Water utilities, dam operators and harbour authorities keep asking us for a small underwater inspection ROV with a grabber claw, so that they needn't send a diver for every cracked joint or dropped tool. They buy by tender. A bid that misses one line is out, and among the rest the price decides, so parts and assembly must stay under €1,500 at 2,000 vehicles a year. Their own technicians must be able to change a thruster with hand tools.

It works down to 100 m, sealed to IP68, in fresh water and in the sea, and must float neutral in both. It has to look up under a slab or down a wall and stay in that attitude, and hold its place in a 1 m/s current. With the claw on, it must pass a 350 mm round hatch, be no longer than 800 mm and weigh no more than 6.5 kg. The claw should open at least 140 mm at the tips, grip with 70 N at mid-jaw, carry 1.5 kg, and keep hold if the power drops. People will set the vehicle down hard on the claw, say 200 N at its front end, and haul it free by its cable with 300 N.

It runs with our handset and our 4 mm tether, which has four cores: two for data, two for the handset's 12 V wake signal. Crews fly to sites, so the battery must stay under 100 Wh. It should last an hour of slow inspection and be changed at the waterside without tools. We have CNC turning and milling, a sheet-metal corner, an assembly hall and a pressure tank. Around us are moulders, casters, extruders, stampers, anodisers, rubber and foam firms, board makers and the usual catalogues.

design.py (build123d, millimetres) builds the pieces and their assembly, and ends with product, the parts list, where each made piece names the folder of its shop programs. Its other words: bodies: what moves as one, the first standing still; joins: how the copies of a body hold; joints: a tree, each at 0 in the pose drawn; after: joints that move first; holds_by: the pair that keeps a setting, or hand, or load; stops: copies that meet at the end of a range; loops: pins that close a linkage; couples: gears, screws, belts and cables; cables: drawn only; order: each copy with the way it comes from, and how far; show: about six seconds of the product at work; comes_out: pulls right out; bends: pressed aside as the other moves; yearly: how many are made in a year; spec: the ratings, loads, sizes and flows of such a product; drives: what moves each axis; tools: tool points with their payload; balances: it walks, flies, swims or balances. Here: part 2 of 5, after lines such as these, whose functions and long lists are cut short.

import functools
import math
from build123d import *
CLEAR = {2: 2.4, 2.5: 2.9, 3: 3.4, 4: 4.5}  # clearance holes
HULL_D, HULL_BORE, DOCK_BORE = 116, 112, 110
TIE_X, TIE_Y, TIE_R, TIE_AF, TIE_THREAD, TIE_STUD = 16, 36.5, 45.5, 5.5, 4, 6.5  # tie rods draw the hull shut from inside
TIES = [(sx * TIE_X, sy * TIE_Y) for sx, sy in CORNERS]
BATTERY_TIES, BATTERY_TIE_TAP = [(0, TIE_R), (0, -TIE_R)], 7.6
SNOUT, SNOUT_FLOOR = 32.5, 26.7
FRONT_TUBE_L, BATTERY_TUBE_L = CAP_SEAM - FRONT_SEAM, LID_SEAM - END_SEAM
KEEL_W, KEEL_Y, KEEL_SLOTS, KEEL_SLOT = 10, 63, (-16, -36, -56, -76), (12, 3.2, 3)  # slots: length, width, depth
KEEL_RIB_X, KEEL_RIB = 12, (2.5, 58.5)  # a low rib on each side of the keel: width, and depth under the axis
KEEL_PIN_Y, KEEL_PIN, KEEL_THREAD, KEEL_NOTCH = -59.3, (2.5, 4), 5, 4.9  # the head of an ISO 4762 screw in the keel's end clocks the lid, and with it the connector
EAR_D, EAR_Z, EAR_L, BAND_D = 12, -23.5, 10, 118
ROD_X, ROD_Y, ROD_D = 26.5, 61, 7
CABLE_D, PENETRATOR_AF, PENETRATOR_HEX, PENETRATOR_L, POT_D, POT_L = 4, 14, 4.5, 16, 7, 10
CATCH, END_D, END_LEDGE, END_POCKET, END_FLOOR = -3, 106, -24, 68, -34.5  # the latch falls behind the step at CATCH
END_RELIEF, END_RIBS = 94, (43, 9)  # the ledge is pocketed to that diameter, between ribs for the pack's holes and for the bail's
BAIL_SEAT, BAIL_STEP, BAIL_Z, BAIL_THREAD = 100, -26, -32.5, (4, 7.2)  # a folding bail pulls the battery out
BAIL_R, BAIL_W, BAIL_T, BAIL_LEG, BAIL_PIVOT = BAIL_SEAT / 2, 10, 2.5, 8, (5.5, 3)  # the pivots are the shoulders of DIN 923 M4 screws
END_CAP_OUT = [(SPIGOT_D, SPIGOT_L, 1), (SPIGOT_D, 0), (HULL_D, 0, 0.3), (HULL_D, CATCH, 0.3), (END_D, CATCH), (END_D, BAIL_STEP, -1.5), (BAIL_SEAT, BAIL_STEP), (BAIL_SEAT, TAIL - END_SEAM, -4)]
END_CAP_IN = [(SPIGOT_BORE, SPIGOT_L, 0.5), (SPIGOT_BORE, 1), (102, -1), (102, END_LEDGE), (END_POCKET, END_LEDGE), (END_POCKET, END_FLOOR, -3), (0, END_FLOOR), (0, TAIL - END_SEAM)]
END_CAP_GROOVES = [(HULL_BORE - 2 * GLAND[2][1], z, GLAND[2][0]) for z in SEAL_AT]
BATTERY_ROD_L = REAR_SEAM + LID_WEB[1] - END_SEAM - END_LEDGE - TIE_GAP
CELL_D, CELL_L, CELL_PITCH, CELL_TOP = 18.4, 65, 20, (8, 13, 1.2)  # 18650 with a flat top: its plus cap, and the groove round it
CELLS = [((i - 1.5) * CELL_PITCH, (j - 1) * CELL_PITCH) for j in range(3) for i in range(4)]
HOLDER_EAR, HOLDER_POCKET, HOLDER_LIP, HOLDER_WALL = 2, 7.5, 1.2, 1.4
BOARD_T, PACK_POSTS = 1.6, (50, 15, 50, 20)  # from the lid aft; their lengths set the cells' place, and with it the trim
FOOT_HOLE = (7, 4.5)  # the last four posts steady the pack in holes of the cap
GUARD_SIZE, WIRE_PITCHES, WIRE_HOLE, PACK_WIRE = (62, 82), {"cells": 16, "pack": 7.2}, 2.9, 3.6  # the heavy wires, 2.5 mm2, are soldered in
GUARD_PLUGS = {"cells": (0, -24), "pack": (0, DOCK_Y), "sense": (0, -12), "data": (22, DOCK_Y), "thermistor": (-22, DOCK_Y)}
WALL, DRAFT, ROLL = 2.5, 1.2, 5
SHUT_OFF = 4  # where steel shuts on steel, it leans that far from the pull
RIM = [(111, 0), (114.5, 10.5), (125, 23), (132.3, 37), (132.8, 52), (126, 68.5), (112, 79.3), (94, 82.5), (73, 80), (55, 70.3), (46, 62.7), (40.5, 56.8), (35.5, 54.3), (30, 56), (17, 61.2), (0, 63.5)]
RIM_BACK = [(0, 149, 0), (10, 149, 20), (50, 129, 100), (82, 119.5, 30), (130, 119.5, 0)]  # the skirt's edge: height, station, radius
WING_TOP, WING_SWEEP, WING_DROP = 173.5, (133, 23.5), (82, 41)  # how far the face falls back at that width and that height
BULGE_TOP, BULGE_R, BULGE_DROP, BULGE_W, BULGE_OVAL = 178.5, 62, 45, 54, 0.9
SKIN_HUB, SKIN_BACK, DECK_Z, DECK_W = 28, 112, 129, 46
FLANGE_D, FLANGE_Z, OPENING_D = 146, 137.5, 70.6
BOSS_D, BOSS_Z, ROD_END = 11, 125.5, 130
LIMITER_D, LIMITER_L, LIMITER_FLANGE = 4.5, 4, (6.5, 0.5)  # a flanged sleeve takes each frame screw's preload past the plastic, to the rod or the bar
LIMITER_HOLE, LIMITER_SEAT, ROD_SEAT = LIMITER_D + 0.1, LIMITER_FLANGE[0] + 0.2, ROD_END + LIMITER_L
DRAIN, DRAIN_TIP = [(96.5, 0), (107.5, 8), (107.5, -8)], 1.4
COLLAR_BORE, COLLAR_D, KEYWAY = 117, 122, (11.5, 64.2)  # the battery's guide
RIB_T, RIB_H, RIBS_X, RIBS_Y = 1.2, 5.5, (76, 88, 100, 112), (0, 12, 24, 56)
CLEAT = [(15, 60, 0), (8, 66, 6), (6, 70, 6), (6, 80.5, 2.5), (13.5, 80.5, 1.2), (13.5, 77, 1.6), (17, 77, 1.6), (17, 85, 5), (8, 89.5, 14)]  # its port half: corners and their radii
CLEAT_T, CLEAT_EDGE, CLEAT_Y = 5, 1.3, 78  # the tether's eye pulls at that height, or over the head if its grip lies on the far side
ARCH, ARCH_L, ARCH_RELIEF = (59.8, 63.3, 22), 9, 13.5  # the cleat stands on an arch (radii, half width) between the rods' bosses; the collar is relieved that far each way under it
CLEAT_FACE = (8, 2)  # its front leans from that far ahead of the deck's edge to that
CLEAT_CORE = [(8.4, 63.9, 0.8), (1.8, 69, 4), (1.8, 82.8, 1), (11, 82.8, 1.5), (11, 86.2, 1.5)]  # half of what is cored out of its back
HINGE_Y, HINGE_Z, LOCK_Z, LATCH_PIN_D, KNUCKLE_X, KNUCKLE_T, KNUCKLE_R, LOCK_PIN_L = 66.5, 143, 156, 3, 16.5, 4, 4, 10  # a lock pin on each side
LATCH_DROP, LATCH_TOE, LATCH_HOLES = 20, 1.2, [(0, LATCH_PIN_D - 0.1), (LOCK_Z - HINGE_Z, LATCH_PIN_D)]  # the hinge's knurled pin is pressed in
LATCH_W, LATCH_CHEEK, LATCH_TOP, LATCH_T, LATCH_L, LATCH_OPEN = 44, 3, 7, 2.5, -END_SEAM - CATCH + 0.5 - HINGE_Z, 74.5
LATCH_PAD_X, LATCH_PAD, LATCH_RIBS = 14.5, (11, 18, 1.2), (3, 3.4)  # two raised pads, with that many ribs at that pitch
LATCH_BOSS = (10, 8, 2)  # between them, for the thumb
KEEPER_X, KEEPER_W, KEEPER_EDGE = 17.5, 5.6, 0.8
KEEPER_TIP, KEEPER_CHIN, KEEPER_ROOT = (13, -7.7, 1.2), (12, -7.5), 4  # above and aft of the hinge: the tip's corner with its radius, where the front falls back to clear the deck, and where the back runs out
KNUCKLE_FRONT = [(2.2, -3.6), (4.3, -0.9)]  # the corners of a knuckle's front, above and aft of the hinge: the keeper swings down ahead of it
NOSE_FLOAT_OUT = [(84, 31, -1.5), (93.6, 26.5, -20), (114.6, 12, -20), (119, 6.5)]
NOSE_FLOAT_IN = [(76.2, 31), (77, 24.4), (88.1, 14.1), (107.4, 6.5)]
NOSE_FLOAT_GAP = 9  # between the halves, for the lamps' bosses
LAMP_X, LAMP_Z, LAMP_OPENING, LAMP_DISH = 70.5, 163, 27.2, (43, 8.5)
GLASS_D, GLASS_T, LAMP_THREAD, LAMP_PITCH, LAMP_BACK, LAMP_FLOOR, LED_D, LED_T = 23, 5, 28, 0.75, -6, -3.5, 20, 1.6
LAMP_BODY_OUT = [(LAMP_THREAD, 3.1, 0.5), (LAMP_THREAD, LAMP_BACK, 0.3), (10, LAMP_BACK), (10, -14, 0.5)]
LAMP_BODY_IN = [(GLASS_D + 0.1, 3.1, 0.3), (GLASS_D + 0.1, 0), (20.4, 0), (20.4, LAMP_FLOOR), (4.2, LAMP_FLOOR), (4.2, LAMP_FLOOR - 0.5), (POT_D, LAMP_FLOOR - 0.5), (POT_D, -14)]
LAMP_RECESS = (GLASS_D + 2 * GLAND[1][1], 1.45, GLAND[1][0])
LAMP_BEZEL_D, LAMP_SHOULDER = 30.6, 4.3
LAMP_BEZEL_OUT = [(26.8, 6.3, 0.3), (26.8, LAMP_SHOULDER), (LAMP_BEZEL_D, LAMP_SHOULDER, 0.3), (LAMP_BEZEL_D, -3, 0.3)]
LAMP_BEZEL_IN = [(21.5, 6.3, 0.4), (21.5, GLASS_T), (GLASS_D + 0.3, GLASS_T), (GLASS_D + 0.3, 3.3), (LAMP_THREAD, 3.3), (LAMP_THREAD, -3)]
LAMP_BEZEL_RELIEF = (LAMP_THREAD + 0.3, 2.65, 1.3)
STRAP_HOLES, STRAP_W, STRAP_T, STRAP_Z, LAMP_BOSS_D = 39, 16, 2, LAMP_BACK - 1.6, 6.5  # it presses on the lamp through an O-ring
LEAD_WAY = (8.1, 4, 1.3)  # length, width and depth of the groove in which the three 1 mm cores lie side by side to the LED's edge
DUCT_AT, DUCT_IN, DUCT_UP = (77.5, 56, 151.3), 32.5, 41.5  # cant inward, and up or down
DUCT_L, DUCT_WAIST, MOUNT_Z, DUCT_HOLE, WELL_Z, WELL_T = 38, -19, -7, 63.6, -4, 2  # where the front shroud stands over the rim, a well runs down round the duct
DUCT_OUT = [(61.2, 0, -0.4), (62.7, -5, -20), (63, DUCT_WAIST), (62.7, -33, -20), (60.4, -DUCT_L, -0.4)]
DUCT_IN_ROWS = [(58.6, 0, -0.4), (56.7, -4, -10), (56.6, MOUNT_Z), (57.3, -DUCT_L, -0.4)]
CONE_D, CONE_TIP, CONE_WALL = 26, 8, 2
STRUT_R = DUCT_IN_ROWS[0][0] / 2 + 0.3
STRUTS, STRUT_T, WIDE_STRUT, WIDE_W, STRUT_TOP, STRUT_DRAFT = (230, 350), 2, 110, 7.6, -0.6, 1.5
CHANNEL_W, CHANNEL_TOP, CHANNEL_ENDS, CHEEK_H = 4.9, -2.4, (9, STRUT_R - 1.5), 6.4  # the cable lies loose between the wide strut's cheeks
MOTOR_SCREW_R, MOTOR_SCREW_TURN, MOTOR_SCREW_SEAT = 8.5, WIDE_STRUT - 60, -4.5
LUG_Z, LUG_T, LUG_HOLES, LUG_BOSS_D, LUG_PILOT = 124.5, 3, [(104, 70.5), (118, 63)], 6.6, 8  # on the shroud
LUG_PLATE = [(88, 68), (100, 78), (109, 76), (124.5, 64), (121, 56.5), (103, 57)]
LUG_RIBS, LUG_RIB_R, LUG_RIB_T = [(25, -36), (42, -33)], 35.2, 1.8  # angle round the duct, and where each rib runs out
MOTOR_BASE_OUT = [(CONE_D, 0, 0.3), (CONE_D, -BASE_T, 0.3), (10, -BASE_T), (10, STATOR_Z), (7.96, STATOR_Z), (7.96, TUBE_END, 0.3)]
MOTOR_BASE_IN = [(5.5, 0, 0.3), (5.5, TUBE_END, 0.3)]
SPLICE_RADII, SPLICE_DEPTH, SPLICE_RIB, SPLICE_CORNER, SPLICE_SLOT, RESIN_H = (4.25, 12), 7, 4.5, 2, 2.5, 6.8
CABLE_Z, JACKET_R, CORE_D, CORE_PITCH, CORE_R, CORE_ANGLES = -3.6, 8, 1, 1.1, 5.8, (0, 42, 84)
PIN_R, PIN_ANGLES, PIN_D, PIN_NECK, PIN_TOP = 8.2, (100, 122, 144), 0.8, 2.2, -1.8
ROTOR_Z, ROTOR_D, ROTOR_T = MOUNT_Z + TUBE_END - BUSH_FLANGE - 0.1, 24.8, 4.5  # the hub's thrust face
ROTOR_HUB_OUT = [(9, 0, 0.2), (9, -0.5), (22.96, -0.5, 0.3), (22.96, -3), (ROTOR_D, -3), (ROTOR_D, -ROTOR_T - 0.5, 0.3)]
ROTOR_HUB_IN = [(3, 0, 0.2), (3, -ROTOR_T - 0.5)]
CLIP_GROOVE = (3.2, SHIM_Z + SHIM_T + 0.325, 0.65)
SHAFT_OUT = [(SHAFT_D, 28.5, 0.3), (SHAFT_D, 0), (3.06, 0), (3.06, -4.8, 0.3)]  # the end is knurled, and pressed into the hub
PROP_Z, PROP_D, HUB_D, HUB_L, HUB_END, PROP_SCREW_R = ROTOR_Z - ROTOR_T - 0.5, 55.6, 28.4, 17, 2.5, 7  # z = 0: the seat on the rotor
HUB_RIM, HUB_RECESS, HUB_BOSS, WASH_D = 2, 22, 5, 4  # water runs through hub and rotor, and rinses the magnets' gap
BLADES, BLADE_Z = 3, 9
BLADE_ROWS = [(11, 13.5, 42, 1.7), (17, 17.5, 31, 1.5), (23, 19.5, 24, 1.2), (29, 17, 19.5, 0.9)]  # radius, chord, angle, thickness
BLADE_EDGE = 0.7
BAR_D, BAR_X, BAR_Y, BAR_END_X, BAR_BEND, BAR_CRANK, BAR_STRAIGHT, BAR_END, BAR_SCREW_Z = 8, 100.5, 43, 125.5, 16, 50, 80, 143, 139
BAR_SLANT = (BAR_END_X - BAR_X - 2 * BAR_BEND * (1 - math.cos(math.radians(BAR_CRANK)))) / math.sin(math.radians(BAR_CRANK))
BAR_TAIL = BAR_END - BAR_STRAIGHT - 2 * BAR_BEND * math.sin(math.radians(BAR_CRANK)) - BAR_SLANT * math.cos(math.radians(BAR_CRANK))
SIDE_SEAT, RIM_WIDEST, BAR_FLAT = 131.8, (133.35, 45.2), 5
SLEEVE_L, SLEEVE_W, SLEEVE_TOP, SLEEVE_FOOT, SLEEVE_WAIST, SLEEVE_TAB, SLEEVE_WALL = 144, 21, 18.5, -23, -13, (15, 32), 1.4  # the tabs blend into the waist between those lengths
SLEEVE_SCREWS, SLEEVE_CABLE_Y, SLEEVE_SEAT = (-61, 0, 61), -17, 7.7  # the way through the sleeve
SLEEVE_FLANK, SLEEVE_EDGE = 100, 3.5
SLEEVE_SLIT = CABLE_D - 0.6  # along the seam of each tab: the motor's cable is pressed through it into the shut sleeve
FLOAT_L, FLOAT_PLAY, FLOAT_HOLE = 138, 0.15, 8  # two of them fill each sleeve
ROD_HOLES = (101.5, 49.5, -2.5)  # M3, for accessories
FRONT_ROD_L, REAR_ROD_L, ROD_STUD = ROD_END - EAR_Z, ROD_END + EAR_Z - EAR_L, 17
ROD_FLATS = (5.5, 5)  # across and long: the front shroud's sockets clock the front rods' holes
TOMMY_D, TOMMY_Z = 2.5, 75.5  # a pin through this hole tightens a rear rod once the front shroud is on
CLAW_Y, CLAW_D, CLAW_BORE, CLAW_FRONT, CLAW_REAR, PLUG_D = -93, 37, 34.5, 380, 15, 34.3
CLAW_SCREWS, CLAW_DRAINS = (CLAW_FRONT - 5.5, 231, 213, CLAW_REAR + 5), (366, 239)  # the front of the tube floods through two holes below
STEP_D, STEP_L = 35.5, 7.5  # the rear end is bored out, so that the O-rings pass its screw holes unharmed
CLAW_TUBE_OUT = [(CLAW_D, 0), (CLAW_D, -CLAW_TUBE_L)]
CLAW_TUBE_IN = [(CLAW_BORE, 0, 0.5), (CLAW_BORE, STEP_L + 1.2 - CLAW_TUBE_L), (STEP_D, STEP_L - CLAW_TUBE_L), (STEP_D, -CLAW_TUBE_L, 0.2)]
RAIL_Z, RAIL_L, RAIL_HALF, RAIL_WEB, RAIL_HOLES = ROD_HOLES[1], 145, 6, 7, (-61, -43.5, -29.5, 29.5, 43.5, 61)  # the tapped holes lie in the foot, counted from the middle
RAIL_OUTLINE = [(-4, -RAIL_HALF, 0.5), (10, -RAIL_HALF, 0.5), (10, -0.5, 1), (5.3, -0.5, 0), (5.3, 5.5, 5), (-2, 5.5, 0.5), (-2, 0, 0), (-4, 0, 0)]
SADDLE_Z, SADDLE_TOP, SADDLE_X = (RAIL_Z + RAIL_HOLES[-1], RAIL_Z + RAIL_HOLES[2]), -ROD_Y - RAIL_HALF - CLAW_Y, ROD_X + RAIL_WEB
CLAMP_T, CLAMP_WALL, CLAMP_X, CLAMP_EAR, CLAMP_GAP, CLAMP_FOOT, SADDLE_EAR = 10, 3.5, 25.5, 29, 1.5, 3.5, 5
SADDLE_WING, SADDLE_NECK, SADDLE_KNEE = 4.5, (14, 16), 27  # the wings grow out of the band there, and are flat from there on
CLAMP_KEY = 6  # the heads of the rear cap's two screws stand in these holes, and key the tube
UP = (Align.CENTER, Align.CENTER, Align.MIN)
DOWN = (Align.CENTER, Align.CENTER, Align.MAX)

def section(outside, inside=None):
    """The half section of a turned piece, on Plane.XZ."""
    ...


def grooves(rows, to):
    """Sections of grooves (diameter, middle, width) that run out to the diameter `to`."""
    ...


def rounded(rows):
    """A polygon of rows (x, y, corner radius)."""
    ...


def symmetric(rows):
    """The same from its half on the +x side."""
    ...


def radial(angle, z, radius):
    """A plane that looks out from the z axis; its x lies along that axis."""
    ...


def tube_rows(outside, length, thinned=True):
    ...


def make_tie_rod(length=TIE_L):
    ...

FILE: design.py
def battery_profile(bore):
    """The battery housing's extrusion: a tube with a keel that keys it in the rear shroud, and a rib on each side."""
    with BuildSketch() as profile:
        Circle(HULL_D / 2)
        RectangleRounded(KEEL_W, KEEL_Y, 1.2, align=(Align.CENTER, Align.MAX))
        with GridLocations(2 * KEEL_RIB_X, 0, 2, 1):
            RectangleRounded(*KEEL_RIB, 0.8, align=(Align.CENTER, Align.MAX))
        Circle(bore / 2, mode=Mode.SUBTRACT)
    return profile.sketch


def keel_slots():
    with BuildSketch(radial(270, 0, KEEL_Y - KEEL_SLOT[2])) as slots:
        with Locations(*[(z, 0) for z in KEEL_SLOTS]):
            SlotOverall(*KEEL_SLOT[:2])
    return slots.sketch


def make_battery_tube():
    with BuildPart() as tube:
        extrude(battery_profile(HULL_BORE - 2), -BATTERY_TUBE_L)
        revolve(section(*tube_rows(2 * KEEL_Y + 2, BATTERY_TUBE_L)), mode=Mode.INTERSECT)
        extrude(keel_slots(), KEEL_SLOT[2], mode=Mode.SUBTRACT)
        with Locations((0, KEEL_PIN_Y)):
            Hole(KEEL_PIN[0] / 2, KEEL_THREAD)  # M2.5
    return tube.part


def bail_pivots():
    return [radial(angle, BAIL_Z, BAIL_SEAT / 2) for angle in (0, 180)]


def end_pockets():
    """Four pockets that lighten the battery's cap."""
    with BuildSketch(Plane.XY.offset(END_FLOOR)) as pockets:
        Circle(END_RELIEF / 2)
        Rectangle(END_RIBS[0], HULL_D, mode=Mode.SUBTRACT)
        Rectangle(HULL_D, END_RIBS[1], mode=Mode.SUBTRACT)
        fillet(pockets.vertices(), 5.5)
    return pockets.sketch


def make_battery_cap():
    with BuildPart() as cap:
        revolve(section(END_CAP_OUT, END_CAP_IN))
        revolve(grooves(END_CAP_GROOVES, HULL_D), mode=Mode.SUBTRACT)
        extrude(end_pockets(), END_LEDGE - END_FLOOR, mode=Mode.SUBTRACT)
        with Locations((0, 0, END_LEDGE)):
            with Locations(*BATTERY_TIES):
                Hole(TIE_THREAD / 2, BATTERY_TIE_TAP)  # M4
            with Locations(*TIES):
                CounterSinkHole(FOOT_HOLE[0] / 2, FOOT_HOLE[0] / 2 + 1, FOOT_HOLE[1], 90)
        with Locations(*bail_pivots()):
            Hole(BAIL_THREAD[0] / 2, BAIL_THREAD[1])  # M4
    return cap.part


def make_bail():
    """Rolled from strip; its origin lies between its pivots."""
    with BuildPart() as bail:
        with BuildSketch():
            SlotCenterToCenter(2 * BAIL_LEG, 2 * (BAIL_R + BAIL_T), rotation=90)
            SlotCenterToCenter(2 * BAIL_LEG, 2 * BAIL_R, rotation=90, mode=Mode.SUBTRACT)
        extrude(amount=BAIL_W, both=True)
        with BuildSketch(Plane.YZ):
            with Locations((-BAIL_R, 0)):
                SlotCenterToCenter(2 * BAIL_R, BAIL_W)
            Circle(BAIL_PIVOT[0] / 2 + 0.15, mode=Mode.SUBTRACT)
        extrude(amount=HULL_D / 2, both=True, mode=Mode.INTERSECT)
    return bail.part


def make_battery_rod():
    return make_tie_rod(BATTERY_ROD_L)


@functools.cache
def make_cell_holder():
    height = HOLDER_POCKET + HOLDER_LIP
    with BuildPart() as holder:
        with Locations(*CELLS):
            Cone(CELL_D / 2 + HOLDER_WALL + 0.5, CELL_D / 2 + HOLDER_WALL + 0.3, height, align=UP)
        with BuildSketch():
            for x, y in TIES:
                with Locations((x, y - math.copysign(5, y))):
                    SlotCenterToCenter(10, 9, rotation=90)
        extrude(amount=HOLDER_EAR)
        with Locations(*CELLS):
            Cone(CELL_D / 2 + 0.17, CELL_D / 2 + 0.05, HOLDER_POCKET, align=UP, mode=Mode.SUBTRACT)
            Cylinder(CELL_D / 2 - 2, height, align=UP, mode=Mode.SUBTRACT)
        with Locations(*TIES):
            Hole(CLEAR[3] / 2)
    return holder.part


def make_protection_board():
    with BuildPart() as board:
        with BuildSketch():
            RectangleRounded(*GUARD_SIZE, 10)
            with Locations(*TIES):
                Circle(3.2 / 2, mode=Mode.SUBTRACT)
            for name, pitch in WIRE_PITCHES.items():
                with Locations(GUARD_PLUGS[name]), GridLocations(pitch, 0, 2, 1):
                    Circle(WIRE_HOLE / 2, mode=Mode.SUBTRACT)
        extrude(amount=BOARD_T)
    return board.part


# ================================================================ Lamps
@functools.cache
def make_lamp_body():
    with BuildPart() as body:
        revolve(section(LAMP_BODY_OUT, LAMP_BODY_IN))
        revolve(grooves([LAMP_RECESS], LED_D), mode=Mode.SUBTRACT)
        with BuildSketch(Plane.XY.offset(LAMP_FLOOR)), Locations((LEAD_WAY[0] / 2, 0)):
            SlotCenterToCenter(*LEAD_WAY[:2])
        extrude(amount=-LEAD_WAY[2], mode=Mode.SUBTRACT)
    return body.part


@functools.cache
def make_lamp_bezel():
    with BuildPart() as bezel:
        revolve(section(LAMP_BEZEL_OUT, LAMP_BEZEL_IN))
        revolve(grooves([LAMP_BEZEL_RELIEF], LED_D), mode=Mode.SUBTRACT)
    return bezel.part


@functools.cache
def make_lamp_strap():
    with BuildPart() as strap:
        with BuildSketch():
            SlotCenterToCenter(STRAP_HOLES, 7.5)
            Circle(STRAP_W / 2 + 1)
            Circle(10.4 / 2, mode=Mode.SUBTRACT)
            with GridLocations(STRAP_HOLES, 0, 2, 1):
                Circle(3.2 / 2, mode=Mode.SUBTRACT)
        extrude(amount=STRAP_T)
    return strap.part


# ================================================================ Thrusters
def duct_plane(sx=1, sy=1, sz=1):
    """The frame of the thruster in that corner of the vehicle."""
    axis = Vector(0, 0, 1).rotate(Axis.X, -DUCT_UP).rotate(Axis.Y, -DUCT_IN)
    flip = lambda v: Vector(sx * v.X, sy * v.Y, sz * v.Z)
    return Plane(flip(Vector(DUCT_AT)), x_dir=flip(axis.cross(Vector(0, 0, 1))) * (sx * sy * sz), z_dir=flip(axis))


def lug_plane(depth=0):
    """The lug's seat on the shroud, or a plane that far behind it, in the duct's own frame."""
    return Plane(duct_plane().location.inverse() * Pos(0, 0, LUG_Z - depth))


def ogive(inset):
    """The half section of the nose cone."""
    radius, tip = CONE_D / 2 - inset, CONE_TIP - 1.5 * inset
    with BuildSketch(Plane.XZ) as half:
        with BuildLine():
            Polyline((0, tip), (0, MOUNT_Z), (radius, MOUNT_Z))
            Bezier((radius, MOUNT_Z), (radius - 2.2, MOUNT_Z + 4.5), (3.2, tip), (0, tip))
        make_face()
    return half.sketch


def strut_section(angle, width, top):
    """A strut's section, square to the strut at the duct's axis."""
    with BuildSketch(Plane.YZ.rotated((0, 0, angle))) as shape:
        with Locations((0, MOUNT_Z)):
            Trapezoid(width, top - MOUNT_Z, 90 - STRUT_DRAFT, align=(Align.CENTER, Align.MIN))
        fillet(shape.vertices().group_by(Axis.Y)[-1], 0.35 * width)
    return shape.sketch


def strut_plan(start, end, width, z):
    """A rectangle along the wide strut, between two radii."""
    with BuildSketch(Plane.XY.offset(z)) as plan:
        with PolarLocations((start + end) / 2, 1, WIDE_STRUT):
            Rectangle(end - start, width)
    return plan.sketch


def lug_rib(angle, foot):
    """It props the lug against the duct's wall."""
    way = Vector(1, 0, 0).rotate(Axis.Z, angle)
    root, tip = (lug_plane(LUG_T - 1).intersect(Axis(way * radius, (0, 0, 1))).Z for radius in (STRUT_R, LUG_RIB_R))
    with BuildPart() as rib:
        with BuildSketch(Plane.XY.offset(tip)), PolarLocations(STRUT_R, 1, angle):
            Rectangle(STRUT_R, LUG_RIB_T)
        extrude(amount=foot - tip, taper=0.7)
        side = [(STRUT_R, root, 0), (STRUT_R, foot, 0), (STRUT_R + 1, foot, 0), (LUG_RIB_R, tip, 0)]
        extrude(Plane.XZ.rotated((0, 0, angle)) * rounded(side), LUG_RIB_T, both=True, mode=Mode.INTERSECT)
    return rib.part


def nose_core():
    """The hollow in the nose, and the cable's channel."""
    with BuildPart() as core:
        revolve(ogive(CONE_WALL))
        with Locations((0, 0, MOUNT_Z)), PolarLocations(MOTOR_SCREW_R, 3, MOTOR_SCREW_TURN):
            Cone(3.6, 3.9, CONE_TIP - MOUNT_Z, align=UP, mode=Mode.SUBTRACT)
        extrude(strut_plan(*CHANNEL_ENDS, CHANNEL_W, MOUNT_Z - CHEEK_H), CHANNEL_TOP - MOUNT_Z + CHEEK_H, taper=STRUT_DRAFT)
        fillet(core.edges().filter_by_position(Axis.Z, CHANNEL_TOP - 0.01, CHANNEL_TOP + 0.01).filter_by(Axis.X.located(Rot(0, 0, WIDE_STRUT))), 1.2)
    return core.part


@functools.cache
def duct_moulding():
    """Duct, lug, struts and nose in one."""
    with BuildPart() as duct:
        extrude(lug_plane() * rounded([(x, y, 3) for x, y in LUG_PLATE]), LUG_T / lug_plane().z_dir.Z, dir=(0, 0, -1))
        for rib in LUG_RIBS:
            add(lug_rib(*rib))
        Cylinder(STRUT_R, 3 * DUCT_L, mode=Mode.SUBTRACT)
        revolve(section(DUCT_OUT, DUCT_IN_ROWS))
        revolve(ogive(0))
        for angle in STRUTS:
            extrude(strut_section(angle, STRUT_T, STRUT_TOP), STRUT_R)
        extrude(strut_section(WIDE_STRUT, WIDE_W, STRUT_TOP), STRUT_R)
        extrude(strut_plan(CONE_D / 2 + 0.3, STRUT_R, WIDE_W, MOUNT_Z), -CHEEK_H, taper=STRUT_DRAFT)
        add(nose_core(), mode=Mode.SUBTRACT)
        with Locations((0, 0, MOTOR_SCREW_SEAT)), PolarLocations(MOTOR_SCREW_R, 3, MOTOR_SCREW_TURN):
            Cone(2.45, 2.65, CONE_TIP, align=UP, mode=Mode.SUBTRACT)
            Cylinder(CLEAR[2.5] / 2, MOTOR_SCREW_SEAT - MOUNT_Z, align=DOWN, mode=Mode.SUBTRACT)
    return duct.part


@functools.cache
def make_right_duct():
    with BuildPart() as duct:
        add(duct_moulding())
        with Locations(lug_plane()), Locations(*LUG_HOLES):
            Hole(3.2 / 2, LUG_T + 0.5)
        with Locations(radial(WIDE_STRUT, MOUNT_Z + CABLE_Z, STRUT_R + 3)):
            Hole(CABLE_D / 2 + 0.1, 6)
    return duct.part


@functools.cache
def make_left_duct():
    return mirror(make_right_duct(), Plane.YZ)


def blade_plane(radius, angle):
    """Square to the blade at that radius; x lies along the chord."""
    return Plane((radius, 0, BLADE_Z), x_dir=Vector(0, 1, 0).rotate(Axis.X, angle), z_dir=(1, 0, 0))


def blade_section(radius, chord, angle, thickness):
    """A lens that works alike ahead and astern; its edges stand along the axis."""
    ahead, astern = (blade_plane(radius, angle).from_local_coords((way * chord / 2, 0)) for way in (1, -1))
    edge, belly = Vector(0, 0, BLADE_EDGE / 2), blade_plane(radius, angle).y_dir * thickness / 2
    middle = (ahead + astern) / 2
    return Face(Wire([Edge.make_three_point_arc(astern + edge, middle + belly, ahead + edge), Edge.make_line(ahead + edge, ahead - edge),
                      Edge.make_three_point_arc(ahead - edge, middle - belly, astern - edge), Edge.make_line(astern - edge, astern + edge)]))


@functools.cache
def make_right_propeller():
    """The hub is a cup that slides over the rotor."""
    with BuildPart() as blade:
        loft([blade_section(*row) for row in BLADE_ROWS])
        Cylinder(PROP_D / 2, 4 * HUB_L, rotation=(0, 0, 180), mode=Mode.INTERSECT)
    with BuildPart() as propeller:
        revolve(section([(HUB_D - 0.3, HUB_L), (HUB_D, BLADE_Z), (HUB_D - 0.3, -HUB_END - HUB_RIM, -2)]))
        revolve(section([(HUB_RECESS, -HUB_END), (HUB_RECESS + 0.4, -HUB_END - HUB_RIM)], [(HUB_BOSS + 0.4, -HUB_END), (HUB_BOSS, -HUB_END - HUB_RIM)]), mode=Mode.SUBTRACT)
        with PolarLocations(0, BLADES, 60):
            add(blade.part)
        Cone(ROTOR_D / 2 + 0.13, ROTOR_D / 2 + 0.33, HUB_L, align=UP, mode=Mode.SUBTRACT)
        with PolarLocations(PROP_SCREW_R, 2):
            Hole(CLEAR[2.5] / 2)
        with PolarLocations(PROP_SCREW_R, 2, 90):
            Hole(WASH_D / 2 + 0.1)
    return propeller.part


@functools.cache
def make_left_propeller():
    return mirror(make_right_propeller(), Plane.XZ)


def from_cable(radius, angle, z=0):
    """A point of the motor's base; the angle counts from where the cable comes in."""
    return Vector(radius, 0, z).rotate(Axis.Z, WIDE_STRUT + angle)


def splice_pockets(play=0):
    """They lie between the ribs that take the motor's screws."""
    with BuildSketch() as pockets:
        Circle(SPLICE_RADII[1] - play)
        Circle(SPLICE_RADII[0] + play, mode=Mode.SUBTRACT)
        with PolarLocations(CONE_D / 4, 3, MOTOR_SCREW_TURN):
            Rectangle(CONE_D / 2, SPLICE_RIB + 2 * play, mode=Mode.SUBTRACT)
        fillet(pockets.vertices(), SPLICE_CORNER - play)
    return Sketch(pockets.faces().sort_by_distance(from_cable(CONE_D, 60))[:2])


def splice_slot(play=0):
    """It leads round the shaft, from the middle of one pocket to the middle of the other."""
    with BuildSketch() as slot:
        with BuildLine(mode=Mode.PRIVATE) as way:
            CenterArc((0, 0), SPLICE_RADII[0] + SPLICE_SLOT / 2, WIDE_STRUT, 120)
        SlotArc(way.wire(), SPLICE_SLOT - 2 * play)
    return slot.sketch


def core_ways():
    """The corners of the cable's three cores, each from the jacket's end to its pin."""
    ways = []
    for k, angle in enumerate(PIN_ANGLES):
        z = CABLE_Z + (k - 1) * CORE_PITCH
        corners, pin = [from_cable(CORE_R, turn, z) for turn in CORE_ANGLES], from_cable(PIN_R, angle, z)
        ways.append([from_cable(JACKET_R, 0, z), *corners, pin - (pin - corners[-1]).normalized() * PIN_D / 2])
    return ways

@functools.cache
def make_motor_base():
    with BuildPart() as base:
        revolve(section(MOTOR_BASE_OUT, MOTOR_BASE_IN))
        with PolarLocations(MOTOR_SCREW_R, 3, MOTOR_SCREW_TURN):
            Hole(2.5 / 2)  # M2.5
        extrude(splice_pockets() + splice_slot(), -SPLICE_DEPTH, mode=Mode.SUBTRACT)
        with Locations(*[from_cable(PIN_R, angle) for angle in PIN_ANGLES]):
            Hole(PIN_NECK / 2 + 0.05)
        with Locations(radial(WIDE_STRUT, CABLE_Z, CONE_D / 2)):
            Hole(CABLE_D / 2 + 0.05, CONE_D / 2 - JACKET_R)
    return base.part


@functools.cache
def make_rotor_hub():
    with BuildPart() as hub:
        revolve(section(ROTOR_HUB_OUT, ROTOR_HUB_IN))
        with PolarLocations(PROP_SCREW_R, 2):
            Hole(2.5 / 2)  # M2.5
        with PolarLocations(PROP_SCREW_R, 2, 90):
            Hole(WASH_D / 2)
    return hub.part


@functools.cache
def make_rotor_shaft():
    with BuildPart() as shaft:
        revolve(section(SHAFT_OUT))
        revolve(grooves([CLIP_GROOVE], 5), mode=Mode.SUBTRACT)
    return shaft.part


# ================================================================ Shrouds
def wing(x, y):
    """The station of a shroud's face, which sweeps back toward the lobes' tips."""
    return WING_TOP - WING_SWEEP[1] * (x / WING_SWEEP[0]) ** 4 - WING_DROP[1] * abs(y / WING_DROP[0]) ** 3.3


def nose(x, y):
    """The front shroud's face: the wing, with the camera's bulge blended into it."""
    bulge = BULGE_TOP - BULGE_DROP * (1 - math.exp(-(math.hypot(BULGE_OVAL * x, y) / BULGE_R) ** 6.5))
    return wing(x, y) + (bulge - wing(x, y)) * math.exp(-(x / BULGE_W) ** 4)


def quadrant(points):
    """A spline from the x axis to the y axis that meets both squarely."""
    ends = [Vector(0, points[1][1], 0), Vector(-points[-2][0], 0, 0)]
    return Edge.make_spline(points, ends, parameters=list(range(len(points))), scale=False)


@functools.cache
def skin(face, depth=0.0, inset=0.0):
    """A quarter of a shroud as one solid, `depth` under its face and `inset` inside its rim: lofts over the face, round the rolled edge and down the skirt."""
    outline = Edge.make_spline(RIM, [(0, 1), (-1, 0)], scale=False)
    hub = Edge.make_circle(SKIN_HUB, start_angle=0, end_angle=90)
    steps = [k / 44 for k in range(45)]
    normals = [(outline % u).cross(Vector(0, 0, 1)) for u in steps]
    edge, roll = [outline @ u - n * ROLL for u, n in zip(steps, normals)], ROLL - inset

    def lifted(p, drop=0.0):
        x, y = abs(p.X), abs(p.Y)
        slope = math.hypot(1, face(x + 0.5, y) - face(x - 0.5, y), face(x, y + 0.5) - face(x, y - 0.5))
        return x, y, face(x, y) - depth * slope - drop

    spokes = [(hub @ (0.58 * u + 0.42 * u ** 6), p) for u, p in zip(steps, edge)]
    spokes = [(a, (a + p) / 2 + (p - a - n * (p - a).length) * 0.12, p) for (a, p), n in zip(spokes, normals)]
    field = [[lifted(a * (1 - t) ** 2 + b * 2 * t * (1 - t) + c * t * t) for a, b, c in spokes] for t in (k / 24 for k in range(25))]
    field[0] = [(x, y, face(0, 0) - depth - 0.17) for x, y, _ in field[0]]
    rolled = [[lifted(p + n * roll * math.sin(t), roll * (1 - math.cos(t))) for p, n in zip(edge, normals)] for t in (math.radians(21 * k) for k in range(1, 5))]
    lean = math.tan(math.radians(DRAFT))
    hem = [(x + n.X * (z - SKIN_BACK) * lean, y + n.Y * (z - SKIN_BACK) * lean, SKIN_BACK) for (x, y, z), n in zip(rolled[-1], normals)]
    rings = [Wire(quadrant(ring)) for ring in (*field, *rolled, hem)]
    faces = [patch for part in (Shell.make_loft(rings[:-5]), Shell.make_loft(rings[-6:-1]), Shell.make_loft(rings[-2:], True)) for patch in part.faces()]
    top, foot = Vector(0, 0, field[0][0][2]), Vector(0, 0, SKIN_BACK)
    faces += [Face(Wire([*ring.edges(), Edge.make_line(ring @ 1, end), Edge.make_line(end, ring @ 0)])) for ring, end in ((rings[0], top), (rings[-1], foot))]
    faces += [Face(Wire([*[patch.edges().sort_by(axis)[0] for patch in faces], Edge.make_line(top, foot)])) for axis in (Axis.X, Axis.Y)]
    return Solid(Shell(faces)).fix()


def quarter_block():
    return Pos(0, 0, 90) * Solid.make_box(160, 105, 105)


def whole(upper, lower=None):
    """Four quarters joined; the lower ones may differ from the upper."""
    half = upper.fuse((lower or upper).mirror(Plane.XZ), glue=True)
    return half.fuse(half.mirror(Plane.YZ), glue=True)


@functools.cache
def behind():
    """All that lies behind a shroud's edge: its mould parts here."""
    with BuildPart() as room:
        extrude(Plane.YZ * rounded([*RIM_BACK, (130, 80, 0), (0, 80, 0)]), 180, both=True)
        extrude(Plane.XZ * rounded([(0, DECK_Z, 0), (DECK_W, DECK_Z, 0), (DECK_W + 20, DECK_Z - 10, 0), (0, DECK_Z - 10, 0)]), 130, dir=(0, 1, 0))
        add(quarter_block(), mode=Mode.INTERSECT)
    return room.part


def duct_hole():
    with BuildPart() as hole:
        with Locations(duct_plane().offset(-DUCT_L - 2)):
            Cylinder(DUCT_HOLE / 2, 170, align=UP, rotation=(0, 0, 90))
    return hole.part


def well(wall=0):
    """The funnel from the front shroud's face down to a duct's rim: it leans with the duct, and stands upright where it would overhang."""
    plane, across, height = duct_plane().offset(WELL_Z), DUCT_HOLE + 0.2 + 2 * wall, 40
    lean = height * math.tan(math.acos(plane.z_dir.Z))
    with BuildPart() as funnel:
        with BuildSketch(plane):
            SlotCenterToCenter(0.4, across, rotation=90)
        with BuildSketch(plane.offset(height)), Locations((0, -lean / 2)):
            SlotCenterToCenter(lean, across + 2, rotation=90)
        loft(ruled=True)
    return funnel.part


def side_hole():
    with BuildPart() as hole:
        with Locations(Plane((SIDE_SEAT, BAR_Y, BAR_SCREW_Z), z_dir=(1, 0, 0))):
            Cylinder(LIMITER_HOLE / 2, SIDE_SEAT - BAR_END_X, align=DOWN)
            Cone(LIMITER_SEAT / 2, LIMITER_SEAT / 2 + 0.5, 50, align=UP)
    return hole.part


def bosses():
    """What both shrouds have in each quarter: a socket for a rod, bosses for a duct's lug, and a saddle for a bar."""
    with BuildPart() as inside:
        with Locations((ROD_X, ROD_Y, BOSS_Z)):
            Cone(BOSS_D / 2 - 0.2, BOSS_D / 2, FLANGE_Z - BOSS_Z, align=UP)
        with Locations((0, 0, LUG_Z)), Locations(*LUG_HOLES):
            Cone(LUG_BOSS_D / 2 - 0.3, LUG_BOSS_D / 2, 25, align=UP)
        with BuildSketch(Plane.XY.offset(BAR_SCREW_Z + 16)):
            with Locations((BAR_END_X + 4.5, BAR_Y)):
                Rectangle(7, 9)
        extrude(amount=-20, taper=0.7)
        with Locations((BAR_END_X, BAR_Y, BAR_SCREW_Z - 5)):
            Cone(BAR_D / 2 + 0.08, BAR_D / 2 - 0.15, 24, align=UP, mode=Mode.SUBTRACT)
    return inside.part


def core_pins(flats=False):
    with BuildPart() as pins:
        with Locations((ROD_X, ROD_Y, ROD_END)):
            Cone(ROD_D / 2 + 0.16, ROD_D / 2 + 0.04, 10, align=DOWN)
        if flats:
            with BuildSketch(Plane.XY.offset(ROD_END - 10)), Locations((ROD_X, ROD_Y)):
                Rectangle(ROD_FLATS[0] + 0.28, 2 * ROD_D)
            extrude(amount=11, taper=0.6, mode=Mode.INTERSECT)
        with Locations((0, 0, LUG_Z + LUG_PILOT)), Locations(*LUG_HOLES):
            Cylinder(2.4 / 2, LUG_PILOT + 1, align=DOWN)
    return pins.part


def drain():
    """The three-cornered opening in the waist."""
    with BuildSketch(Plane.XY.offset(155)) as outline:
        with BuildLine():
            for a, b in zip(DRAIN, DRAIN[1:] + DRAIN[:1]):
                SagittaArc(a, b, -2.5 if a[0] == b[0] else -1.3)
        make_face()
        offset(amount=DRAIN_TIP)
    return outline.sketch


@functools.cache
def front_quarter():
    """The outer body, the void that the core leaves, and the windows that the cavity forms."""
    with BuildPart() as outer:
        revolve(section([(FLANGE_D, FLANGE_Z, -2), (FLANGE_D + 1, SKIN_BACK + 1)]), revolution_arc=90)
        add(skin(nose))
    with BuildPart() as socket:
        with Locations((LAMP_X, 0, LAMP_Z)):
            Cone(LAMP_BEZEL_D / 2 + 2, LAMP_BEZEL_D / 2 + 2.2, 14, align=UP)
            with Locations((0, 0, STRAP_Z)), GridLocations(STRAP_HOLES, 0, 2, 1):
                Cone(LAMP_BOSS_D / 2 - 0.3, LAMP_BOSS_D / 2 + 0.15, 21.5, align=UP)
                Cone(2.5 / 2, 2.25 / 2, 9.5, align=UP, mode=Mode.SUBTRACT)
    with BuildPart() as void:
        revolve(section([(FLANGE_D - 2 * WALL, FLANGE_Z - WALL), (FLANGE_D - 2 * WALL + 1, SKIN_BACK + 2)]), revolution_arc=90)
        add(skin(nose, WALL, WALL))
        add(well(WELL_T), mode=Mode.SUBTRACT)
        add(behind())
        for boss in (bosses(), socket.part):
            add(boss, mode=Mode.SUBTRACT)
        add(core_pins(flats=True))
        with Locations((LAMP_X, 0, LAMP_Z + LAMP_SHOULDER)):
            Cone(LAMP_BEZEL_D / 2 + 0.17, LAMP_BEZEL_D / 2 + 0.08, LAMP_SHOULDER + 1, align=DOWN)
        add(quarter_block(), mode=Mode.INTERSECT)
    with BuildPart() as windows:
        with Locations((0, 0, 168)):
            Cone(OPENING_D / 2, OPENING_D / 2 + 0.3, 15, align=UP)
        with Locations((LAMP_X, 0, LAMP_Z + LAMP_SHOULDER)):
            Cylinder(LAMP_OPENING / 2, 2)
            with Locations((0, 0, 1)):
                Cone(LAMP_OPENING / 2, LAMP_DISH[0] / 2, LAMP_DISH[1], align=UP)
        with Locations((ROD_X, ROD_Y, ROD_SEAT)):
            Cone(LIMITER_SEAT / 2, LIMITER_SEAT / 2 + 0.3, 30, align=UP)
            Cylinder(LIMITER_HOLE / 2, LIMITER_L + 1, align=DOWN)
        extrude(drain(), 25)
        add(well())
    return outer.part, void.part, windows.part


def shell(outer, *rooms):
    with BuildPart() as quarter:
        add(outer)
        for room in rooms:
            add(room, mode=Mode.SUBTRACT)
    return quarter.part


def make_front_shroud():
    return whole(shell(*front_quarter(), duct_hole(), side_hole()))


def latch_holes():
    with BuildPart() as holes:
        with Locations(*[Plane((0, HINGE_Y, z), z_dir=(1, 0, 0)) for z in (HINGE_Z, LOCK_Z)]):
            Cylinder(LATCH_PIN_D / 2 + 0.05, LATCH_W)
    return holes.part


@functools.cache
def rear_void():
    """Ribs stiffen the wing, and a collar guides the battery."""
    with BuildPart() as ribs:
        for plane, places, length in ((Plane.XZ, RIBS_X, -90), (Plane.YZ, RIBS_Y, 140)):
            with BuildSketch(plane):
                with Locations(*[(at, WING_TOP) for at in places]):
                    Trapezoid(RIB_T + 0.5, WING_TOP - LUG_Z - 2, 89.5, rotation=180, align=UP[1:])
            extrude(amount=length)
        add(skin(wing, WALL + RIB_H, 0.5), mode=Mode.SUBTRACT)
    with BuildPart() as void:
        add(skin(wing, WALL, WALL))
        add(ribs.part, mode=Mode.SUBTRACT)
        with Locations((0, 0, SKIN_BACK - 1)):
            Cone(COLLAR_D / 2 - 0.1, COLLAR_D / 2 + 0.7, 65, align=UP, mode=Mode.SUBTRACT)
        with BuildSketch(Plane.XY.offset(WING_TOP)), PolarLocations(COLLAR_D / 2 + 1.5, 2, 64, 36):
            Rectangle(7, 21)  # the collar joins the skirt
        extrude(amount=-50, taper=0.7, mode=Mode.SUBTRACT)
        add(behind())
        add(bosses(), mode=Mode.SUBTRACT)
        add(core_pins())
    return void.part


def cleat_half(depth):
    """A T with drooping horns, drafted from the deck's edge, where the mould parts."""
    with BuildPart() as horns:
        extrude(Pos(0, 0, DECK_Z) * symmetric(CLEAT), depth)
        draft(horns.faces().sort_by(Axis.Z)[1:-1], Plane.XY.offset(DECK_Z), math.copysign(1, depth))
    return horns.part


def bearing_edges(face):
    return [edge for edge in face.edges() if edge.center().Y > CLEAT[0][1] + 1]


def cleat():
    """Its back, rounded where the tether bears; the cavity forms it."""
    with BuildPart() as back:
        add(cleat_half(CLEAT_T))
        fillet(bearing_edges(back.faces().sort_by(Axis.Z)[-1]), CLEAT_EDGE)
    return back.part


def cleat_plane():
    """The cleat's leaning front; its normal points into the cleat."""
    low, high = Vector(0, CLEAT[0][1], DECK_Z - CLEAT_FACE[0]), Vector(0, CLEAT[-1][1], DECK_Z - CLEAT_FACE[1])
    return Plane((low + high) / 2, x_dir=(1, 0, 0), z_dir=Vector(1, 0, 0).cross(high - low))


def cleat_core():
    back = Plane.XY.offset(DECK_Z + CLEAT_T + 0.5)
    with BuildPart() as core:
        extrude(back * symmetric(CLEAT_CORE), -CLEAT_T - ARCH_L)
        draft(core.faces().sort_by(Axis.Z)[1:-1], back, -1)
        split(bisect_by=cleat_plane().offset(WALL + 0.5))
    return core.part


def cleat_front():
    """Half of its plain front, with half the arch; the core forms them."""
    inner, outer, half = ARCH
    with BuildPart() as front:
        add(cleat_half(-ARCH_L))
        split(bisect_by=cleat_plane())
        fillet(bearing_edges(front.faces().sort_by_distance(cleat_plane().origin)[0]), CLEAT_EDGE)
        with BuildSketch(Plane.XY.offset(DECK_Z + 0.5)):
            Circle(outer)
            Circle(inner, mode=Mode.SUBTRACT)
            Rectangle(2 * half, HULL_D, align=(Align.CENTER, Align.MIN), mode=Mode.INTERSECT)
        extrude(amount=-ARCH_L, taper=1)
        add(quarter_block(), mode=Mode.INTERSECT)
    return front.part


def knuckle_plan():
    with BuildSketch() as plan, Locations((KNUCKLE_X, HINGE_Y + KNUCKLE_R + 0.2)):
        Rectangle(KNUCKLE_T + 0.4, 15, align=(Align.CENTER, Align.MAX))
    return plan.sketch


def knuckle():
    with BuildPart() as wall:
        with BuildSketch(Plane.XY.offset(DECK_Z - 1)):
            add(knuckle_plan())
        extrude(amount=LOCK_Z + KNUCKLE_R - DECK_Z + 1, taper=0.5)
    return wall.part


def keeper_room():
    """The core reaches in under each horn, and cuts the knuckle back for the latch's keeper."""
    (low, front), (high, back) = [(HINGE_Y + y, HINGE_Z + z) for y, z in KNUCKLE_FRONT]
    side = [(ARCH[0], DECK_Z - 1), (ARCH[0], front + 0.1), (low, front), (high, back), (CLEAT_Y, back), (CLEAT_Y, DECK_Z - 1)]
    with BuildPart() as room:
        with BuildSketch(Plane.XY.offset(HINGE_Z)):
            add(knuckle_plan())
        extrude(amount=DECK_Z - 1 - HINGE_Z, taper=-SHUT_OFF)
        extrude(Plane.YZ * rounded([(y, z, 0) for y, z in side]), LATCH_W, both=True, mode=Mode.INTERSECT)
        with Locations((0, 0, DECK_Z - 1)):
            Cone(ARCH[1] + 0.1, ARCH[1] + 0.25, HINGE_Z - DECK_Z, align=UP, mode=Mode.SUBTRACT)
    return room.part


@functools.cache
def rear_quarter(upper):
    """As the front one; the upper quarters carry the tether's cleat and the latch's knuckles, the lower ones the battery's keyway."""
    with BuildPart() as outer:
        with Locations((ROD_X, ROD_Y, BOSS_Z - 1)):
            Cone(BOSS_D / 2 + 0.3, BOSS_D / 2 + 0.1, ROD_SEAT - BOSS_Z + 1, align=UP)
        if upper:
            add(cleat())
            add(knuckle())
            add(cleat_front())
        else:
            with BuildSketch(Plane.XY.offset(DECK_Z - 1)):
                with Locations((0, KEYWAY[1] - 1)):
                    RectangleRounded(KEYWAY[0] + 2 * WALL + 1, 2 * WALL + 3.6, 1.5)
            extrude(amount=26, taper=0.6)
        add(quarter_block(), mode=Mode.INTERSECT)
        add(skin(wing))
    with BuildPart() as windows:
        if upper:
            with BuildSketch(Plane.XY.offset(DECK_Z + 53)), Locations((0, COLLAR_BORE / 2)):
                Rectangle(2 * ARCH_RELIEF, 12)
            extrude(amount=-55, taper=0.6)
            with Locations((0, 0, DECK_Z - 2)):
                Cone(ARCH[0] + 0.1, ARCH[0] + 0.7, 55, align=UP, mode=Mode.INTERSECT)
        with Locations((0, 0, DECK_Z - 2)):
            Cone(COLLAR_BORE / 2, COLLAR_BORE / 2 + 0.6, 55, align=UP)
        if not upper:
            with BuildSketch(Plane.XY.offset(DECK_Z + 53)):
                Rectangle(KEYWAY[0] + 1.1, 2 * KEYWAY[1] + 1.1)
                with Locations((KEEL_RIB_X, 0)):
                    Rectangle(KEEL_RIB[0] + 3.1, 2 * KEEL_RIB[1] + 2.5)
            extrude(amount=-55, taper=0.6)
        add(behind(), mode=Mode.SUBTRACT)
        if upper:
            add(cleat_core())
        with Locations((ROD_X, ROD_Y, ROD_SEAT)):
            Cone(LIMITER_SEAT / 2, LIMITER_SEAT / 2 + 0.3, 30, align=UP)
            Cylinder(LIMITER_HOLE / 2, LIMITER_L + 1, align=DOWN)
    return outer.part, shell(rear_void(), cleat_front()) + keeper_room() if upper else rear_void(), windows.part


def make_rear_shroud():
    upper = shell(*rear_quarter(True), duct_hole(), side_hole(), latch_holes())
    return whole(upper, shell(*rear_quarter(False), duct_hole(), side_hole()))


def keepers():
    """Both keepers, rounded where the tether bears, and carried down to the latch's foot; the core undercuts their fronts."""
    y, z, _ = KEEPER_TIP
    side = [(-LATCH_DROP, z - 0.35, 0), KEEPER_TIP, (LATCH_TOP - 1, KEEPER_ROOT, 0), (-LATCH_DROP, KEEPER_ROOT, 0)]
    with BuildPart() as both:
        with BuildSketch(Plane.XZ.offset(LATCH_DROP)), Locations((KEEPER_X, 0)):
            Rectangle(KEEPER_W + 0.6, LATCH_L)
        extrude(amount=-LATCH_DROP - y, taper=0.7)
        extrude(Plane.YZ * rounded(side), LATCH_W, both=True, mode=Mode.INTERSECT)
        inner, *_, outer = both.faces().sort_by(Axis.X)
        fillet([edge for edge in inner.edges() + outer.edges() if edge.center().Y > 1 - LATCH_DROP and edge.center().Z < KEEPER_ROOT - 1], KEEPER_EDGE)
        mirror(about=Plane.YZ)
    return both.part


def latch_underside():
    """What the core forms: the room between the cheeks, the keepers' fronts, and the hook that falls behind the step of the battery's cap."""
    with BuildPart() as room:
        add(keepers())
        with BuildSketch(Plane.YZ):
            Polygon((-LATCH_DROP, -40), (KEEPER_CHIN[0], -40), KEEPER_CHIN, (-LATCH_TOE, -KNUCKLE_R - 0.3), (-LATCH_DROP, -KNUCKLE_R - 0.3), align=None)
        extrude(amount=LATCH_W, both=True, mode=Mode.INTERSECT)
        with BuildSketch(Plane.XZ.offset(LATCH_DROP)):
            with Locations((0, LATCH_L + 0.1)):
                Rectangle(LATCH_W - 2 * LATCH_CHEEK + 0.6, 60, align=(Align.CENTER, Align.MAX))
        extrude(amount=LATCH_T - LATCH_TOP - LATCH_DROP, taper=0.7)
        with BuildSketch(Plane.YZ):
            Polygon((-LATCH_TOE, -40), (-LATCH_TOE, -KNUCKLE_R - 0.5), (-KNUCKLE_R, -LATCH_TOE), (-KNUCKLE_R, LATCH_L - 2.5), (-LATCH_DROP, LATCH_L + 0.5), (-LATCH_DROP, -40), align=None)
        extrude(amount=LATCH_W, both=True)
        with Locations((0, -HINGE_Y, 0)):
            Cylinder(END_D / 2 + 0.4, 4 * LATCH_L)
            Cylinder(HULL_D / 2 + 0.4, 2 * LATCH_L)
    return room.part


def latch_moulding():
    """Its origin is the hinge, +z runs aft."""
    with BuildPart() as latch:
        with BuildSketch(Plane.XZ.offset(LATCH_DROP - 1)):
            with Locations((0, (LATCH_L + LATCH_T - KNUCKLE_R) / 2)):
                RectangleRounded(LATCH_W + 0.6, LATCH_L + LATCH_T + KNUCKLE_R + 0.6, 1.8)
        extrude(amount=1 - LATCH_DROP - LATCH_TOP, taper=0.7)
        fillet(latch.faces().sort_by(Axis.Y)[-1].edges(), 1.2)
        width, length, rise = LATCH_PAD
        with Locations((0, LATCH_TOP, LATCH_L - length / 2)), GridLocations(2 * LATCH_PAD_X, 0, 2, 1):
            Box(width, 2 * rise, length)
            with Locations((0, rise)), GridLocations(LATCH_RIBS[1], 0, LATCH_RIBS[0], 1):
                Cylinder(0.7, length - 2)  # grip
        width, length, rise = LATCH_BOSS
        with BuildSketch(Plane.XZ.offset(-LATCH_TOP)), Locations((0, LATCH_L - length / 2)):
            RectangleRounded(width, length, 2)
        extrude(amount=-rise, taper=3)
        add(keepers())
        add(latch_underside(), mode=Mode.SUBTRACT)
    return latch.part


def make_latch():
    with BuildPart() as latch:
        add(latch_moulding())
        for z, d in LATCH_HOLES:
            with Locations(Plane((0, 0, z), z_dir=(1, 0, 0))):
                Cylinder(d / 2, 2 * LATCH_W, mode=Mode.SUBTRACT)
    return latch.part


# ================================================================ Frame
def rod_rows(length, stud=0):
    return ([(4, length + stud, 0.5), (4, length)] if stud else []) + [(ROD_D, length, 0.4), (ROD_D, 0, 0.5)]


@functools.cache
def make_front_rod():
    """z = 0 is the end at the middle ring."""
    with BuildPart() as rod:
        revolve(section(rod_rows(FRONT_ROD_L)))
        Cylinder(4 / 2, 8.5, align=UP, mode=Mode.SUBTRACT)  # M4
        with Locations((0, 0, FRONT_ROD_L)):
            Cylinder(3 / 2, 7.5, align=DOWN, mode=Mode.SUBTRACT)  # M3
        with Locations(*[radial(90, z - EAR_Z, 0) for z in ROD_HOLES]):
            Cylinder(3 / 2, ROD_D + 1, mode=Mode.SUBTRACT)  # M3
        with Locations((0, 0, FRONT_ROD_L)), GridLocations(ROD_FLATS[0] + ROD_D, 0, 2, 1):
            Box(ROD_D, ROD_D, ROD_FLATS[1], align=DOWN, mode=Mode.SUBTRACT)
    return rod.part


@functools.cache
def make_rear_rod():
    """Its stud passes through the ring's ear into the front rod"""
    with BuildPart() as rod:
        revolve(section(rod_rows(REAR_ROD_L, ROD_STUD)))
        Cylinder(3 / 2, 7.5, align=UP, mode=Mode.SUBTRACT)  # M3
        with Locations(radial(90, TOMMY_Z, 0)):
            Cylinder(TOMMY_D / 2, ROD_D + 1, mode=Mode.SUBTRACT)
    return rod.part


def bar_seats():
    """The flats on which the limiters stand."""
    return [radial(0, way * BAR_SCREW_Z, SIDE_SEAT - LIMITER_L - BAR_X) for way in (1, -1)]


@functools.cache
def make_side_bar():
    with BuildPart() as bar:
        with BuildLine(Plane.ZX) as path:
            middle = Line((0, 0), (BAR_STRAIGHT, 0))
            out = JernArc((BAR_STRAIGHT, 0), (1, 0), BAR_BEND, BAR_CRANK)
            slant = Line(out @ 1, out @ 1 + (out % 1) * BAR_SLANT)
            back = JernArc(slant @ 1, slant % 1, BAR_BEND, -BAR_CRANK)
            Line(back @ 1, back @ 1 + (back % 1) * BAR_TAIL)
        with BuildSketch():
            Circle(BAR_D / 2)
        sweep(path=path.line)
        chamfer(bar.edges().group_by(Axis.Z)[-1], 0.5)
        mirror(about=Plane.XY)
        with Locations(*[radial(0, z, 0) for z in SLEEVE_SCREWS]):
            Cylinder(2.5 / 2, BAR_D + 1, mode=Mode.SUBTRACT)
        with Locations(*[radial(0, way * BAR_SCREW_Z, BAR_END_X - BAR_X) for way in (1, -1)]):
            Cylinder(3 / 2, BAR_D + 1, mode=Mode.SUBTRACT)  # M3
        with Locations(*bar_seats()):
            Box(BAR_FLAT, BAR_D + 1, LIMITER_L, align=UP, mode=Mode.SUBTRACT)
    return bar.part


def sleeve_section(foot, inset):
    """Half an egg about the bar's axis: round on top, with a flank that curves in to a smaller round at the foot."""
    crown = SLEEVE_W / 2
    level = SLEEVE_TOP - crown
    radius = (2 * crown * SLEEVE_FLANK - crown ** 2 - (level - foot) ** 2) / (2 * (SLEEVE_FLANK - level + foot))
    turn = math.degrees(math.asin((level - foot - radius) / (SLEEVE_FLANK - radius)))
    with BuildSketch() as egg:
        with BuildLine():
            CenterArc((0, foot + radius), radius - inset, -90, 90 - turn)
            CenterArc((crown - SLEEVE_FLANK, level), SLEEVE_FLANK - inset, -turn, turn)
            CenterArc((0, level), crown - inset, 0, 90)
            Line((0, SLEEVE_TOP - inset), (0, foot + inset))
        make_face()
    return egg.sketch


@functools.cache
def sleeve_body(inset):
    """Half a sleeve on the +x side of its seam: a waist that swells into a tab at each end."""
    tab, waist = (SLEEVE_L / 2 - length + 0.4 * inset for length in SLEEVE_TAB)
    swell = [Pos(0, 0, waist + (tab - waist) * k / 8) * sleeve_section(SLEEVE_WAIST + (SLEEVE_FOOT - SLEEVE_WAIST) * math.sin(math.pi * k / 16) ** 2, inset) for k in range(9)]
    with BuildPart() as end:
        extrude(swell[-1], SLEEVE_L / 2 - tab)
        with BuildSketch(Plane.YZ):
            Rectangle(SLEEVE_L, SLEEVE_L - 2 * inset)
        extrude(amount=SLEEVE_W, taper=1.5, mode=Mode.INTERSECT)
        fillet(end.faces().sort_by(Axis.Z)[-1].edges().filter_by(GeomType.LINE, reverse=True), SLEEVE_EDGE - inset)
    with BuildPart() as body:
        extrude(swell[0], -waist)
        loft(swell)
        add(end.part)
        mirror(about=Plane.XY)
    return body.part


def sleeve_seats():
    """For the bar, and for the motor's cable that each tab holds behind its slit; the sleeve floods and drains round the cables."""
    with BuildPart() as seats:
        Cylinder(BAR_D / 2, 2 * SLEEVE_L)
        with Locations((0, SLEEVE_CABLE_Y)):
            Cylinder(CABLE_D / 2 + 0.3, 2 * SLEEVE_L)
            Box(SLEEVE_SLIT, 2 * SLEEVE_W, 2 * SLEEVE_L, align=(Align.CENTER, Align.MAX, Align.CENTER))
    return seats.part


@functools.cache
def make_outer_sleeve(inner=False):
    with BuildPart() as sleeve:
        add(sleeve_body(0))
        add(sleeve_body(SLEEVE_WALL), mode=Mode.SUBTRACT)
        with Locations(*[radial(0, z, 2) for z in SLEEVE_SCREWS]):
            Cone(3.6 if inner else 2.6, 3.75 if inner else 2.75, SLEEVE_W / 2 - 3.4, align=UP)
        add(sleeve_seats(), mode=Mode.SUBTRACT)
        with Locations(*[radial(0, z, SLEEVE_SEAT) for z in SLEEVE_SCREWS]):
            if inner:
                Cone(2.2, 2.3, 4, align=UP, mode=Mode.SUBTRACT)
                Cylinder(2.4 / 2, SLEEVE_SEAT, align=DOWN, mode=Mode.SUBTRACT)
            else:
                with Locations((0, 0, 1.15)):
                    Cylinder(1.7 / 2, SLEEVE_SEAT, align=DOWN, mode=Mode.SUBTRACT)
    return sleeve.part


def make_inner_sleeve():
    return make_outer_sleeve(inner=True)


def float_profile():
    """About the bar's axis."""
    with BuildSketch() as outline:
        add(sleeve_section(SLEEVE_WAIST, SLEEVE_WALL + FLOAT_PLAY))
        Rectangle(0.1, SLEEVE_L, mode=Mode.SUBTRACT)
        Circle(BAR_D / 2 + 0.1, mode=Mode.SUBTRACT)
    return outline.sketch


@functools.cache
def make_float():
    with BuildPart() as block:
        extrude(float_profile(), FLOAT_L / 2, both=True)
        with Locations(*[radial(0, z, SLEEVE_W / 2) for z in SLEEVE_SCREWS]):
            Hole(FLOAT_HOLE / 2)  # for the sleeve's bosses
    return block.part


@functools.cache
def make_nose_float():
    """Half a ring."""
    with BuildPart() as half:
        revolve(section(NOSE_FLOAT_OUT, NOSE_FLOAT_IN))
        with BuildSketch(), Locations((0, NOSE_FLOAT_GAP / 2)):
            Rectangle(2 * HULL_D, HULL_D, align=(Align.CENTER, Align.MIN))
        extrude(amount=SNOUT, taper=1.5, mode=Mode.INTERSECT)
    return half.part


# ================================================================ Claw
def rail_profile():
    """About the axis of the rod; its jaws open toward -x, and bear on the rod upward and downward."""
    with BuildSketch() as outline:
        add(rounded(RAIL_OUTLINE))
        with Locations((-ROD_D / 2, 0.05)):
            SlotCenterToCenter(ROD_D, ROD_D + 0.1, mode=Mode.SUBTRACT)
    return outline.sketch


def rail_holes():
    return [Plane((RAIL_WEB, -RAIL_HALF, z), z_dir=(0, -1, 0)) for z in RAIL_HOLES]


@functools.cache
def make_claw_rail():
    """It takes the claw's moment to the rod's two ends; one screw in the middle keeps it in place."""
    with BuildPart() as rail:
        extrude(rail_profile(), RAIL_L / 2, both=True)
        with Locations(radial(270, 0, RAIL_HALF)):
            Hole(CLEAR[3] / 2, RAIL_HALF)
        with Locations(*rail_holes()):
            Hole(3 / 2)  # M3
    return rail.part


def band(way, ear):
    """Half a ring round the claw's tube, above (1) or below (-1) its axis, with an ear of that thickness on each side."""
    with BuildSketch() as outline:
        Circle(CLAW_D / 2 + CLAMP_WALL)
        with Locations((0, way * (CLAMP_GAP + ear) / 2)):
            RectangleRounded(2 * CLAMP_EAR, ear, 1.2)
        fillet([v for v in outline.vertices() if abs(way * v.Y - CLAMP_GAP / 2 - ear) < 0.01 and abs(v.X) < CLAMP_X], 1.2)
        with Locations((0, way * (CLAMP_GAP - CLAW_D) / 2)):
            Rectangle(3 * CLAW_D, CLAW_D, mode=Mode.SUBTRACT)
        Circle(CLAW_D / 2, mode=Mode.SUBTRACT)
    return outline.sketch


def saddle_outline():
    """About the claw's axis: a band over the tube, with two wings that lie under the rails."""
    side = [(*SADDLE_NECK, 0), (SADDLE_KNEE, SADDLE_TOP - SADDLE_WING, 8), (SADDLE_X + 3.5, SADDLE_TOP - SADDLE_WING, 1), (SADDLE_X + 3.5, SADDLE_TOP, 1)]
    with BuildSketch() as outline:
        add(band(1, SADDLE_EAR))
        add(symmetric(side))
        fillet([outline.vertices().sort_by_distance((sx * SADDLE_NECK[0], SADDLE_NECK[1], 0))[0] for sx in (1, -1)], 2.5)
        Circle(CLAW_D / 2, mode=Mode.SUBTRACT)
    return outline.sketch


@functools.cache
def make_claw_saddle():
    with BuildPart() as saddle:
        extrude(saddle_outline(), CLAMP_T / 2, both=True)
        with Locations(Plane.XZ):
            Hole(CLAMP_KEY / 2)
            with GridLocations(2 * SADDLE_X, 0, 2, 1):
                Hole(CLEAR[3] / 2)
        with Locations(Plane.XZ.offset(-CLAMP_GAP / 2)), GridLocations(2 * CLAMP_X, 0, 2, 1):
            Hole(3 / 2, SADDLE_EAR)  # M3
    return saddle.part


@functools.cache
def make_claw_clamp():
    with BuildPart() as clamp:
        extrude(band(-1, CLAMP_FOOT), CLAMP_T / 2, both=True)
        with Locations(Plane.XZ):
            Hole(CLAMP_KEY / 2)
            with GridLocations(2 * CLAMP_X, 0, 2, 1):
                Hole(CLEAR[3] / 2)
    return clamp.part


def claw_screws(stations, origin, radius=STEP_D / 2):
    """Four at each station, and two at the rear cap."""
    return [radial(angle, z - origin, radius) for z in stations for angle in ((90, 270) if z == CLAW_SCREWS[-1] else range(0, 360, 90))]


def claw_tube_holes():
    return claw_screws(CLAW_SCREWS, CLAW_FRONT, CLAW_D / 2) + [radial(270, z - CLAW_FRONT, CLAW_D / 2) for z in CLAW_DRAINS]


def make_claw_tube():
    with BuildPart() as tube:
        revolve(section(CLAW_TUBE_OUT, CLAW_TUBE_IN))
        with Locations(*claw_tube_holes()):
            Hole(3.2 / 2, 4)
    return tube.part
